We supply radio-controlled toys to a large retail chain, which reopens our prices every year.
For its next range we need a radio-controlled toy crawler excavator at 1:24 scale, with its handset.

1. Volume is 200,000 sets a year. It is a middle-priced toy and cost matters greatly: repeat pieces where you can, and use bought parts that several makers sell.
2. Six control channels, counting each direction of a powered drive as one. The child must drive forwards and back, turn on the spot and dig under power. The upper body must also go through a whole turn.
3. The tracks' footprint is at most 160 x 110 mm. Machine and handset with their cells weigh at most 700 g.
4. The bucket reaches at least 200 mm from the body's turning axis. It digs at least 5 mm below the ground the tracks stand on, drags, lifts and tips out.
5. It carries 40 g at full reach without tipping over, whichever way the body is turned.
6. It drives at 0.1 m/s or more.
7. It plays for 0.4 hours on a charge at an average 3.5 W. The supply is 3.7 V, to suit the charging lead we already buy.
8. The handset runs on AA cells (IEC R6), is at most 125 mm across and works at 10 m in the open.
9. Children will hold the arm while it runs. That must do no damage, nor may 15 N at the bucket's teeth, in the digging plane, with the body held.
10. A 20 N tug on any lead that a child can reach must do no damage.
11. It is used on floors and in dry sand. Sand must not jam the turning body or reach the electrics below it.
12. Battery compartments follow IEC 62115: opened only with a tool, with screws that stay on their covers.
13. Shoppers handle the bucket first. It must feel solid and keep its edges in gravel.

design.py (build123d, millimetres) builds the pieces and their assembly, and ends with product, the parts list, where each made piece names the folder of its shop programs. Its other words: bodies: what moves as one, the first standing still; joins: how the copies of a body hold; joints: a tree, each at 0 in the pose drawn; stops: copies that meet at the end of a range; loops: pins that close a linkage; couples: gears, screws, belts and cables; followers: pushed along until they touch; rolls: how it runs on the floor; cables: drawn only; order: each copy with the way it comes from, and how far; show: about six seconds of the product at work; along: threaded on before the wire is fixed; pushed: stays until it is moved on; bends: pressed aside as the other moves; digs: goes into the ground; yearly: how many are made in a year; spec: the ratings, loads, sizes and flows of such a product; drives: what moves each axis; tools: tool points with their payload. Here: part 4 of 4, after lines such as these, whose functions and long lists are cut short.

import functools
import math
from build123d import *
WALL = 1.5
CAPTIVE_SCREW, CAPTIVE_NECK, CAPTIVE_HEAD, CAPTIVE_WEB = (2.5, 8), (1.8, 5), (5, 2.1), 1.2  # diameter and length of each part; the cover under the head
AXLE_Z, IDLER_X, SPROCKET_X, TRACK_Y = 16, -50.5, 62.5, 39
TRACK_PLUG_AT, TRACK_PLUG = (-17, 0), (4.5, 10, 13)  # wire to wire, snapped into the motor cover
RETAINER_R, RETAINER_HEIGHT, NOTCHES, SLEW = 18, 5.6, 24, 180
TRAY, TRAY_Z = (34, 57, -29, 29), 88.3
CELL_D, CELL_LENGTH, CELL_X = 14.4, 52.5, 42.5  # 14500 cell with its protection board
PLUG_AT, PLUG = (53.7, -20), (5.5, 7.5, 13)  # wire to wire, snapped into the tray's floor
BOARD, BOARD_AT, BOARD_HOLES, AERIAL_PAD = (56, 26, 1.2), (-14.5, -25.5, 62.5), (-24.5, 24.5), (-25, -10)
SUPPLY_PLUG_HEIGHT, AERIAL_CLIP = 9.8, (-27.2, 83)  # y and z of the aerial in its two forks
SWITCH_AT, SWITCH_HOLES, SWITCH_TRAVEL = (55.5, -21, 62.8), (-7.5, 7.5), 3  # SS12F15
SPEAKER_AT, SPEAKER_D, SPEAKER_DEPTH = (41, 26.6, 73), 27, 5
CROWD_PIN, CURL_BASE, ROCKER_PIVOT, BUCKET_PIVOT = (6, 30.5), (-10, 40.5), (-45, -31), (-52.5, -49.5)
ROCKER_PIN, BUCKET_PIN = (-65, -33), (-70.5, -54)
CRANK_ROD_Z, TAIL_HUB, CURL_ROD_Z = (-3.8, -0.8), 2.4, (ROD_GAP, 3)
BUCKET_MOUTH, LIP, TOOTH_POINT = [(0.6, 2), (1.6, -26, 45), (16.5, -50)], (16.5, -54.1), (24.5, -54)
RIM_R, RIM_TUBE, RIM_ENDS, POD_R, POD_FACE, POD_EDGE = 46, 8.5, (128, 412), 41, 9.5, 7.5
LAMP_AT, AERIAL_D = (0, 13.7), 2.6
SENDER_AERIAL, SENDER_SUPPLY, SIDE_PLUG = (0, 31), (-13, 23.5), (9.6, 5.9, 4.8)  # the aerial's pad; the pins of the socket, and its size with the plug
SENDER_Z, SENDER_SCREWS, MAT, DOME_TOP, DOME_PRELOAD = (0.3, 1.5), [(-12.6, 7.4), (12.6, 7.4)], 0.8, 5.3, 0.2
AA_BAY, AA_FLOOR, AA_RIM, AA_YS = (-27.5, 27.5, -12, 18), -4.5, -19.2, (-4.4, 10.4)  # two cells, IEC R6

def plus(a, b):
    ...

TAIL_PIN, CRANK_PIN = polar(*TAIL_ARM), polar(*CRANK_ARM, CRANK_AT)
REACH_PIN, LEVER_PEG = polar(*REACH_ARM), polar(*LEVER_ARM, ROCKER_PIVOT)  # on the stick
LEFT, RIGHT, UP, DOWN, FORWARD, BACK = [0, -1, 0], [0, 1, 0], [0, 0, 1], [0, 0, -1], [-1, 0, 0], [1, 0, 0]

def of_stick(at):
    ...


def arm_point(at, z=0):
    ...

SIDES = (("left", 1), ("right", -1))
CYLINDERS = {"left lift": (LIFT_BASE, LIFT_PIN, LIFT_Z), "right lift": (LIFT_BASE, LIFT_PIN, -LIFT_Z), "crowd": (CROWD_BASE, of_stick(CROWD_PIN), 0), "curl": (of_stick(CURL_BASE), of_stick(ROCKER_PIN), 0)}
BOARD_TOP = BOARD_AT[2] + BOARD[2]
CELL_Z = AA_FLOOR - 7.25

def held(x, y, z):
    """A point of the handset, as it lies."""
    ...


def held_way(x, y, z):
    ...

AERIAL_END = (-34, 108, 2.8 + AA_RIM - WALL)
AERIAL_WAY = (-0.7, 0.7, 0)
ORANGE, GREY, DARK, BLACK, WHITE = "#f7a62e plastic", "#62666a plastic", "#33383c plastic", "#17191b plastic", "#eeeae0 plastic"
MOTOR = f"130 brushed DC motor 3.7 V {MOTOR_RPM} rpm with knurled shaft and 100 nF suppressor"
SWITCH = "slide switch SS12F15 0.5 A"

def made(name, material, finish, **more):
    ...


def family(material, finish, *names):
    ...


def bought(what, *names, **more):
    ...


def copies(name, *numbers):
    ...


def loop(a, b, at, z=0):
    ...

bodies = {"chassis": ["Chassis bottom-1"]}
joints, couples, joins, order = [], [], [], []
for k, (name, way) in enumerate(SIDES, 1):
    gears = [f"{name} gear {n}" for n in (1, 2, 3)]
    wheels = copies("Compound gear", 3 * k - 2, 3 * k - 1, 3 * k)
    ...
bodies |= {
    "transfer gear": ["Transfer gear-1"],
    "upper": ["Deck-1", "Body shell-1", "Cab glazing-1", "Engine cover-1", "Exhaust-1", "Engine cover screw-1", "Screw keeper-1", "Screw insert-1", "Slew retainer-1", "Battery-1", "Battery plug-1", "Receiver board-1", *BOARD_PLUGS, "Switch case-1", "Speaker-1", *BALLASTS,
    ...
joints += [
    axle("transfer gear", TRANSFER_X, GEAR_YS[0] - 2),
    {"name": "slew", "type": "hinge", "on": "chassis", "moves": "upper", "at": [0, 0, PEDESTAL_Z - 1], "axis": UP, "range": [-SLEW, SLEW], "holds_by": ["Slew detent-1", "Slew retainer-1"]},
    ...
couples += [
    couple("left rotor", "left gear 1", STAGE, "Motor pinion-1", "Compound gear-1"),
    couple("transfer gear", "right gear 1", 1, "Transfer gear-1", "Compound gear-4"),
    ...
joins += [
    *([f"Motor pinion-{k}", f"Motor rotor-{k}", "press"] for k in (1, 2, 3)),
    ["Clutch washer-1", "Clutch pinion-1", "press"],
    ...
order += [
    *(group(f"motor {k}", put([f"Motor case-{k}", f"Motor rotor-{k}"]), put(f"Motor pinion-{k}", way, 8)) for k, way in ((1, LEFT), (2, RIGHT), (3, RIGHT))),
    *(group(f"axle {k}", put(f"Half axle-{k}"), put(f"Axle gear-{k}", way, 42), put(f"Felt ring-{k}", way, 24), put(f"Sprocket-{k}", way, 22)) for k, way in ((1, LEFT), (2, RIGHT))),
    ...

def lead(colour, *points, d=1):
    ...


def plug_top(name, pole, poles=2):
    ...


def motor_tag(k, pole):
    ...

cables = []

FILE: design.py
for pole, colour in enumerate(("red", "black")):
    step = 2 * pole - 1
    cables += [
        lead(colour, ("upper", (CELL_X + 3, -CELL_LENGTH / 2, TRAY_Z + 7 + 2 * step), LEFT), ("upper", (CELL_X + 7, -28.1, TRAY_Z + 8.5 + 1.2 * step), BACK), ("upper", (PLUG_AT[0], PLUG_AT[1] - 3 + 0.8 * step, TRAY_Z + 12.2 + 0.7 * step), RIGHT), ("upper", (PLUG_AT[0], PLUG_AT[1] + step, TRAY_Z + PLUG[2] - 4), DOWN)),
        lead(colour, plug_top("battery", pole), ("upper", (14, -17.5 + step, 80), BACK), ("upper", (46, -19 + step, 80), BACK), ("upper", (PLUG_AT[0], PLUG_AT[1] + step, TRAY_Z - 4), UP)),
        lead("yellow", plug_top("switch", pole), ("upper", (4, -22.5 - step, 77.5), BACK), ("upper", (48, -22.5 - step, 77.5), BACK), ("upper", (SWITCH_AT[0], SWITCH_AT[1] - 3 * pole, SWITCH_AT[2] + 8.5), DOWN)),
        lead(colour, plug_top("arm", pole), ("upper", (-14, -26 - step, 77), BACK), ("upper", (8, -37, 73 - step), BACK), ("upper", (22, -38.5, 66.2 - 1.8 * step), BACK), ("upper", motor_tag(2, pole), BACK)),
        lead("white", plug_top("speaker", pole), ("upper", (-22, -13 + step, 81), BACK), ("upper", (12, -13 + step, 88), BACK), ("upper", (24 + step, -4, 90), RIGHT), ("upper", (24 + step, 18, 89), RIGHT), ("upper", (28, 23, 81 + step), BACK), ("upper", (SPEAKER_AT[0] - 8.5, SPEAKER_AT[1] + 1, SPEAKER_AT[2] + 3 + step), RIGHT)),
        lead(colour, *(("chassis", held(*at), held_way(*way)) for at, way in (
            ((AA_BAY[0] + 0.2, AA_YS[1 - pole], CELL_Z + 10.6), (-1, -0.5, 0)), ((-32.5, AA_YS[1 - pole] - 6, -2), (-1, 0, 0)), ((-36.5, AA_YS[1 - pole] + 1, -2.5 - step), (0, 1, 0)),
            ((-29, 22 + step, -2.1), (1, 0.6, 0)), ((SENDER_SUPPLY[0] + 1.35 - SIDE_PLUG[0], SENDER_SUPPLY[1] + step, SENDER_Z[0] - SIDE_PLUG[2] / 2), (1, 0, 0))))),
    ]
    for k, way in ((0, 1), (1, -1)):
        n = 2 * k + pole
        x, tag = 1.2 * n - 1.8, motor_tag(k, pole)
        start, (px, py), foot = plug_top("tracks", n, 4), plus(TRACK_PLUG_AT, (0, 3 - 2 * n)), AXLE_Z + WALL - 4
        cables += [
            lead(colour, start, ("upper", (start[1][0], -10.8, 70), DOWN), ("upper", (start[1][0], -10.8, 58), DOWN), ("upper", (x - 2, -5 + 0.5 * x, 53.5), (1, 2, 0)), ("upper", (x, 0, 47), DOWN), ("chassis", (x, 0, 36), DOWN),
                 ("chassis", (x - 4, 8, 31), (-1, 1, 0)), ("chassis", (-19, 13 + x, 31), FORWARD), ("chassis", (-29 - x, 2, 31.5), LEFT), ("chassis", (-23, py - 3, 32.5), BACK), ("chassis", (px, py, foot + TRACK_PLUG[2]), DOWN)),
            lead(colour, ("chassis", (px, py, foot), DOWN), ("chassis", (px + 4, way * 5, 9 - step * way), (0.3, way, 0)), ("chassis", (-13 + step, way * 12, 17), UP), ("chassis", (-6, way * (12 + pole), 29.5), BACK),
                 ("chassis", (tag[0] - 4, way * (13.5 + pole), 29.5), BACK), ("chassis", tag, DOWN)),
        ]
cables += [  # the two aerials, which end open
    lead("white", ("upper", (*plus(BOARD_AT, AERIAL_PAD), BOARD_TOP), UP), ("upper", (-33, -35.5, 100), UP), ("upper", (-20, -35.5, 115), BACK), ("upper", (1, -32, 105), DOWN),
         *(("upper", (x, *AERIAL_CLIP), BACK) for x in (13, 19, 63, 66))),
    lead("black", *(("chassis", held(*at), held_way(*way)) for at, way in (
        ((*SENDER_AERIAL, SENDER_Z[1]), (0, 1, 0.6)), ((0, POD_R, 0), (0, 1, 0)), ((0, 52, 0), (0, 1, 0)), ((0.5, 76, -4), (0, 1, -0.2)), ((-10, 89, -7), (-1, 0, -0.2)), ((-24.5, 73, -10), (0, -1, -0.1)),
        ((-10, 57, -11), (1, 0, 0)), ((5, 69, -12), (0, 1, -0.1)), ((-12, 87, -16), (-0.7, 0.7, -0.1)), (AERIAL_END, AERIAL_WAY))), d=AERIAL_D),
]

TOOTH_TIP = arm_point(plus(of_stick(BUCKET_PIVOT), TOOTH_POINT))

product = {
    "name": "Radio-controlled toy crawler excavator with handset",
    "yearly": 200000,
    "pieces": {
        **family("ABS", BLACK, "Chassis bottom", "Chassis top", "Motor cover", "Side frame left", "Side frame right", "Sprocket", "Idler", "Exhaust"),
        **family("PC/ABS", BLACK, "Gearbox left", "Gearbox right", "Lift barrel", "Crowd barrel", "Curl barrel", "Bucket link"),
        **made("Deck", "ABS", DARK),
        **made("Rocker", "PC/ABS", DARK),
        **family("ABS", "#4a5258 plastic", "Engine cover"),
        **family("ABS", ORANGE, "Body shell", "Handset front", "Handset back", "Battery door"),
        **family("PC/ABS", GREY, "Boom left", "Boom right", "Stick left", "Stick right"),
        **family("ABS", GREY, "Handset grip", "Rocker key", "Dig key", "Lower key", "Aerial bush"),
        **family("PC/ABS", "silver paint", "Lift rod", "Arm rod"),
        **family("acetal (POM)", WHITE, "Compound gear", "Transfer gear", "Axle gear", "Motor pinion", "Clutch pinion", "Clutch wheel", "Crank wheel", "Slew retainer", "Stop ring"),
        **made("Slew detent", "acetal (POM)", WHITE, flexible=True),
        **made("Cab glazing", "PS", "#2b3036 plastic"),
        **made("Aerial tip", "PP", "#ff6a2a plastic"),
        **made("Track belt", "TPE", "black rubber"),
        **made("Key mat", "silicone", "grey rubber"),
        **made("Bucket", "zinc", "#74828c paint"),
        **family("cold-heading steel C10C", "nickel", "Half axle", "Bucket pin", "Hex pin"),
        **family("zinc", "zinc", "Crank rod", "Curl rod", "Rocker lever"),
        **made("Ballast", "steel DC01", "zinc steel"),
        **made("Reach rod", "spring steel", "zinc steel"),
        **made("Clutch spring", "stainless steel 304", "stainless steel"),
        **family("FR4", "green", "Receiver board", "Sender board"),
        **bought("TAPPING 2.3x8", "Chassis screw", "Motor cover screw", "Retainer screw", "Body screw", "Gearbox screw", "Gearbox foot screw", "Boom screw", "Detent screw", "Handset screw"),
        **bought("TAPPING 2.3x6", "Board screw", "Switch screw", "Stick screw", "Sender screw"),
        **bought("captive pan-head screw M2.5 x 8 with 3 of thread", "Engine cover screw", "Door screw", material="steel", finish="nickel",
                 threads=[{"male": True, "d": CAPTIVE_SCREW[0], "pitch": 0.45, "from": [0, 0, -CAPTIVE_NECK[1]], "to": [0, 0, -CAPTIVE_SCREW[1]]}]),
        **bought("threaded retaining washer for captive screws M2.5", "Screw keeper", material="steel", finish="nickel"),
        **bought("INSERT M2.5x4", "Screw insert"),
        **bought("washer-head tapping screw PWA 2.3 x 8", "Idler screw", material="steel", finish="nickel", threads=[{"male": True, "d": 2.3, "pitch": -1.035, "from": [0, 0, 0], "to": [0, 0, -8]}]),
        **bought("push-on retaining washer 4 x 8", "Clutch washer", material="steel", finish="blackened steel"),
        **bought("wool felt ring 6 x 3 x 1.5", "Felt ring", finish="grey rubber", grams=0.01),
        **bought("ISO2338 3x18", "Pivot pin"),
        **bought("ISO2338 3x14", "Tail pin"),
        **bought("ISO2338 3x12", "Cylinder pin"),
        **bought("ISO2338 3x10", "Reach pin"),
        **bought("ISO2338 2x48", "Track gear shaft"),
        **bought("ISO2338 2x30", "Clutch shaft"),
        **bought("ISO2338 2x24", "Arm gear shaft"),
        **bought("ISO2338 2x8", "Transfer shaft"),
        **bought(MOTOR, "Motor case", material="steel", finish="zinc steel", grams=11),
        **bought(MOTOR, "Motor rotor", material="steel", finish="copper", grams=6),
        **bought(SWITCH, "Switch case", material="steel", finish="nickel", grams=0.8),
        **bought(SWITCH, "Switch slider", material="PA6", finish=BLACK, grams=0.2),
        **bought("lithium-ion battery 14500, 3.7 V 0.5 Ah, with protection circuit and thermistor", "Battery", finish="#2a62c9 plastic", grams=19),
        **bought("2-pole wire-to-wire plug 3 A, pitch 2.5, with snap-in panel socket", "Battery plug", material="PA6", finish=WHITE, grams=0.7),
        **bought("4-pole wire-to-wire plug 2 A, pitch 2, with snap-in panel socket", "Track plug", material="PA6", finish=WHITE, grams=0.7),
        **bought("JST XH 2-pole socket with plug 3 A", "Supply plug", material="PA6", finish=WHITE, grams=0.5),
        **bought("JST PH 2-pole side-entry socket with plug 2 A", "Handset plug", material="PA6", finish=WHITE, grams=0.3),
        **bought("conductive carbon pill 3 x 0.5 for keypads", "Contact pill", material="silicone", finish="black rubber"),
        **bought("JST PH 2-pole socket with plug 2 A", "Two-pole plug", material="PA6", finish=WHITE, grams=0.3),
        **bought("JST ZH 2-pole socket with plug 1 A", "Switch plug", material="PA6", finish=WHITE, grams=0.2),
        **bought("Molex PicoBlade 2-pole socket with plug 1 A", "Speaker plug", material="PA6", finish=WHITE, grams=0.2),
        **bought("JST PH 4-pole socket with plug 2 A", "Four-pole plug", material="PA6", finish=WHITE, grams=0.5),
        **bought("loudspeaker 27 mm 8 ohm 0.5 W", "Speaker", finish=BLACK, grams=4),
        **bought("LED 3", "Lamp", finish="red plastic"),
        **bought("crimp sleeve 4 x 4", "Aerial crimp", material="brass", finish="brass"),
        **bought("CELL AA", "AA cell"),
        **bought("button contact with solder tag for AA cells", "Plus contact", material="steel", finish="nickel", grams=0.6),
        **bought("coil spring contact with solder tag for AA cells", "Minus contact", material="steel", finish="nickel", grams=0.8),
        **bought("twin contact, button and coil spring, for AA cells", "Bridge contact", material="steel", finish="nickel", grams=1.3),
    },
    "bodies": bodies,
    "joins": joins,
    "joints": joints,
    "stops": [{"joint": "slew", "at": way * SLEW, "between": ["Stop ring-1", "Chassis top-1"]} for way in (1, -1)],
    "followers": [{"joint": "stop ring", "between": ["Stop ring-1", "Slew retainer-1"], "pushed": True}],
    "loops": [
        loop("crank rod", "boom", TAIL_PIN),
        loop("reach rod", "stick", of_stick(REACH_PIN)),
        loop("curl rod", "rocker", of_stick(LEVER_PEG), sum(CURL_ROD_Z) / 2),
        loop("bucket link", "bucket", of_stick(BUCKET_PIN)),
        *(loop(f"{name} piston", to, pin, z) for (name, (_, pin, z)), to in zip(CYLINDERS.items(), ("boom", "boom", "stick", "rocker"))),
    ],
    "couples": couples,
    "bends": [["Slew detent-1", "Slew retainer-1"], *(["Key mat-1", key] for key in (*copies("Rocker key", 1, 2), "Dig key-1", "Lower key-1"))],
    "rolls": {"along": FORWARD, "wheels": [[f"{name} {wheel}", f"{wheel.title()}-{k}"] for k, (name, _) in enumerate(SIDES, 1) for wheel in ("sprocket", "idler")], "driven_by": "left sprocket"},  # each track has its own motor
    # A motor gives 0.9 mN m continuously and 3.5 at stall; the tracks are geared 105:1 and the crank 629:1, and the clutch slips at 0.21 N m
    "drives": [
        *({"joint": f"{name} sprocket", "by": [f"Motor case-{k}", f"Motor rotor-{k}"], "rated": 0.06, "peak": 0.2, "speed": 540} for k, (name, _) in enumerate(SIDES, 1)),
        {"joint": "crank", "by": ["Motor case-3", "Motor rotor-3"], "rated": 0.14, "peak": 0.21, "speed": 95},
    ],
    "tools": [{"on": "Bucket-1", "at": TOOTH_TIP, "payload_kg": 0.04}],
    "digs": ["Bucket-1"],
    "cables": cables,
    "order": order,
    "show": [
        {"move": {"left sprocket": 150, "right sprocket": 150}, "seconds": 1},
        {"move": {"crank": 180}, "seconds": 3},
        {"move": {"crank": 340}, "seconds": 2.8},
        {"move": {"slew": 90}, "seconds": 1.2},
        {"move": {"crank": 510}, "seconds": 2.9},
    ],
    # The mass is an estimate: 610 g for the machine and 110 g for the handset with its cells
    "spec": {"grams": 720, "volts": 3.7, "watts": 3.5, "run_hours": 0.4, "use": "toy"},
}
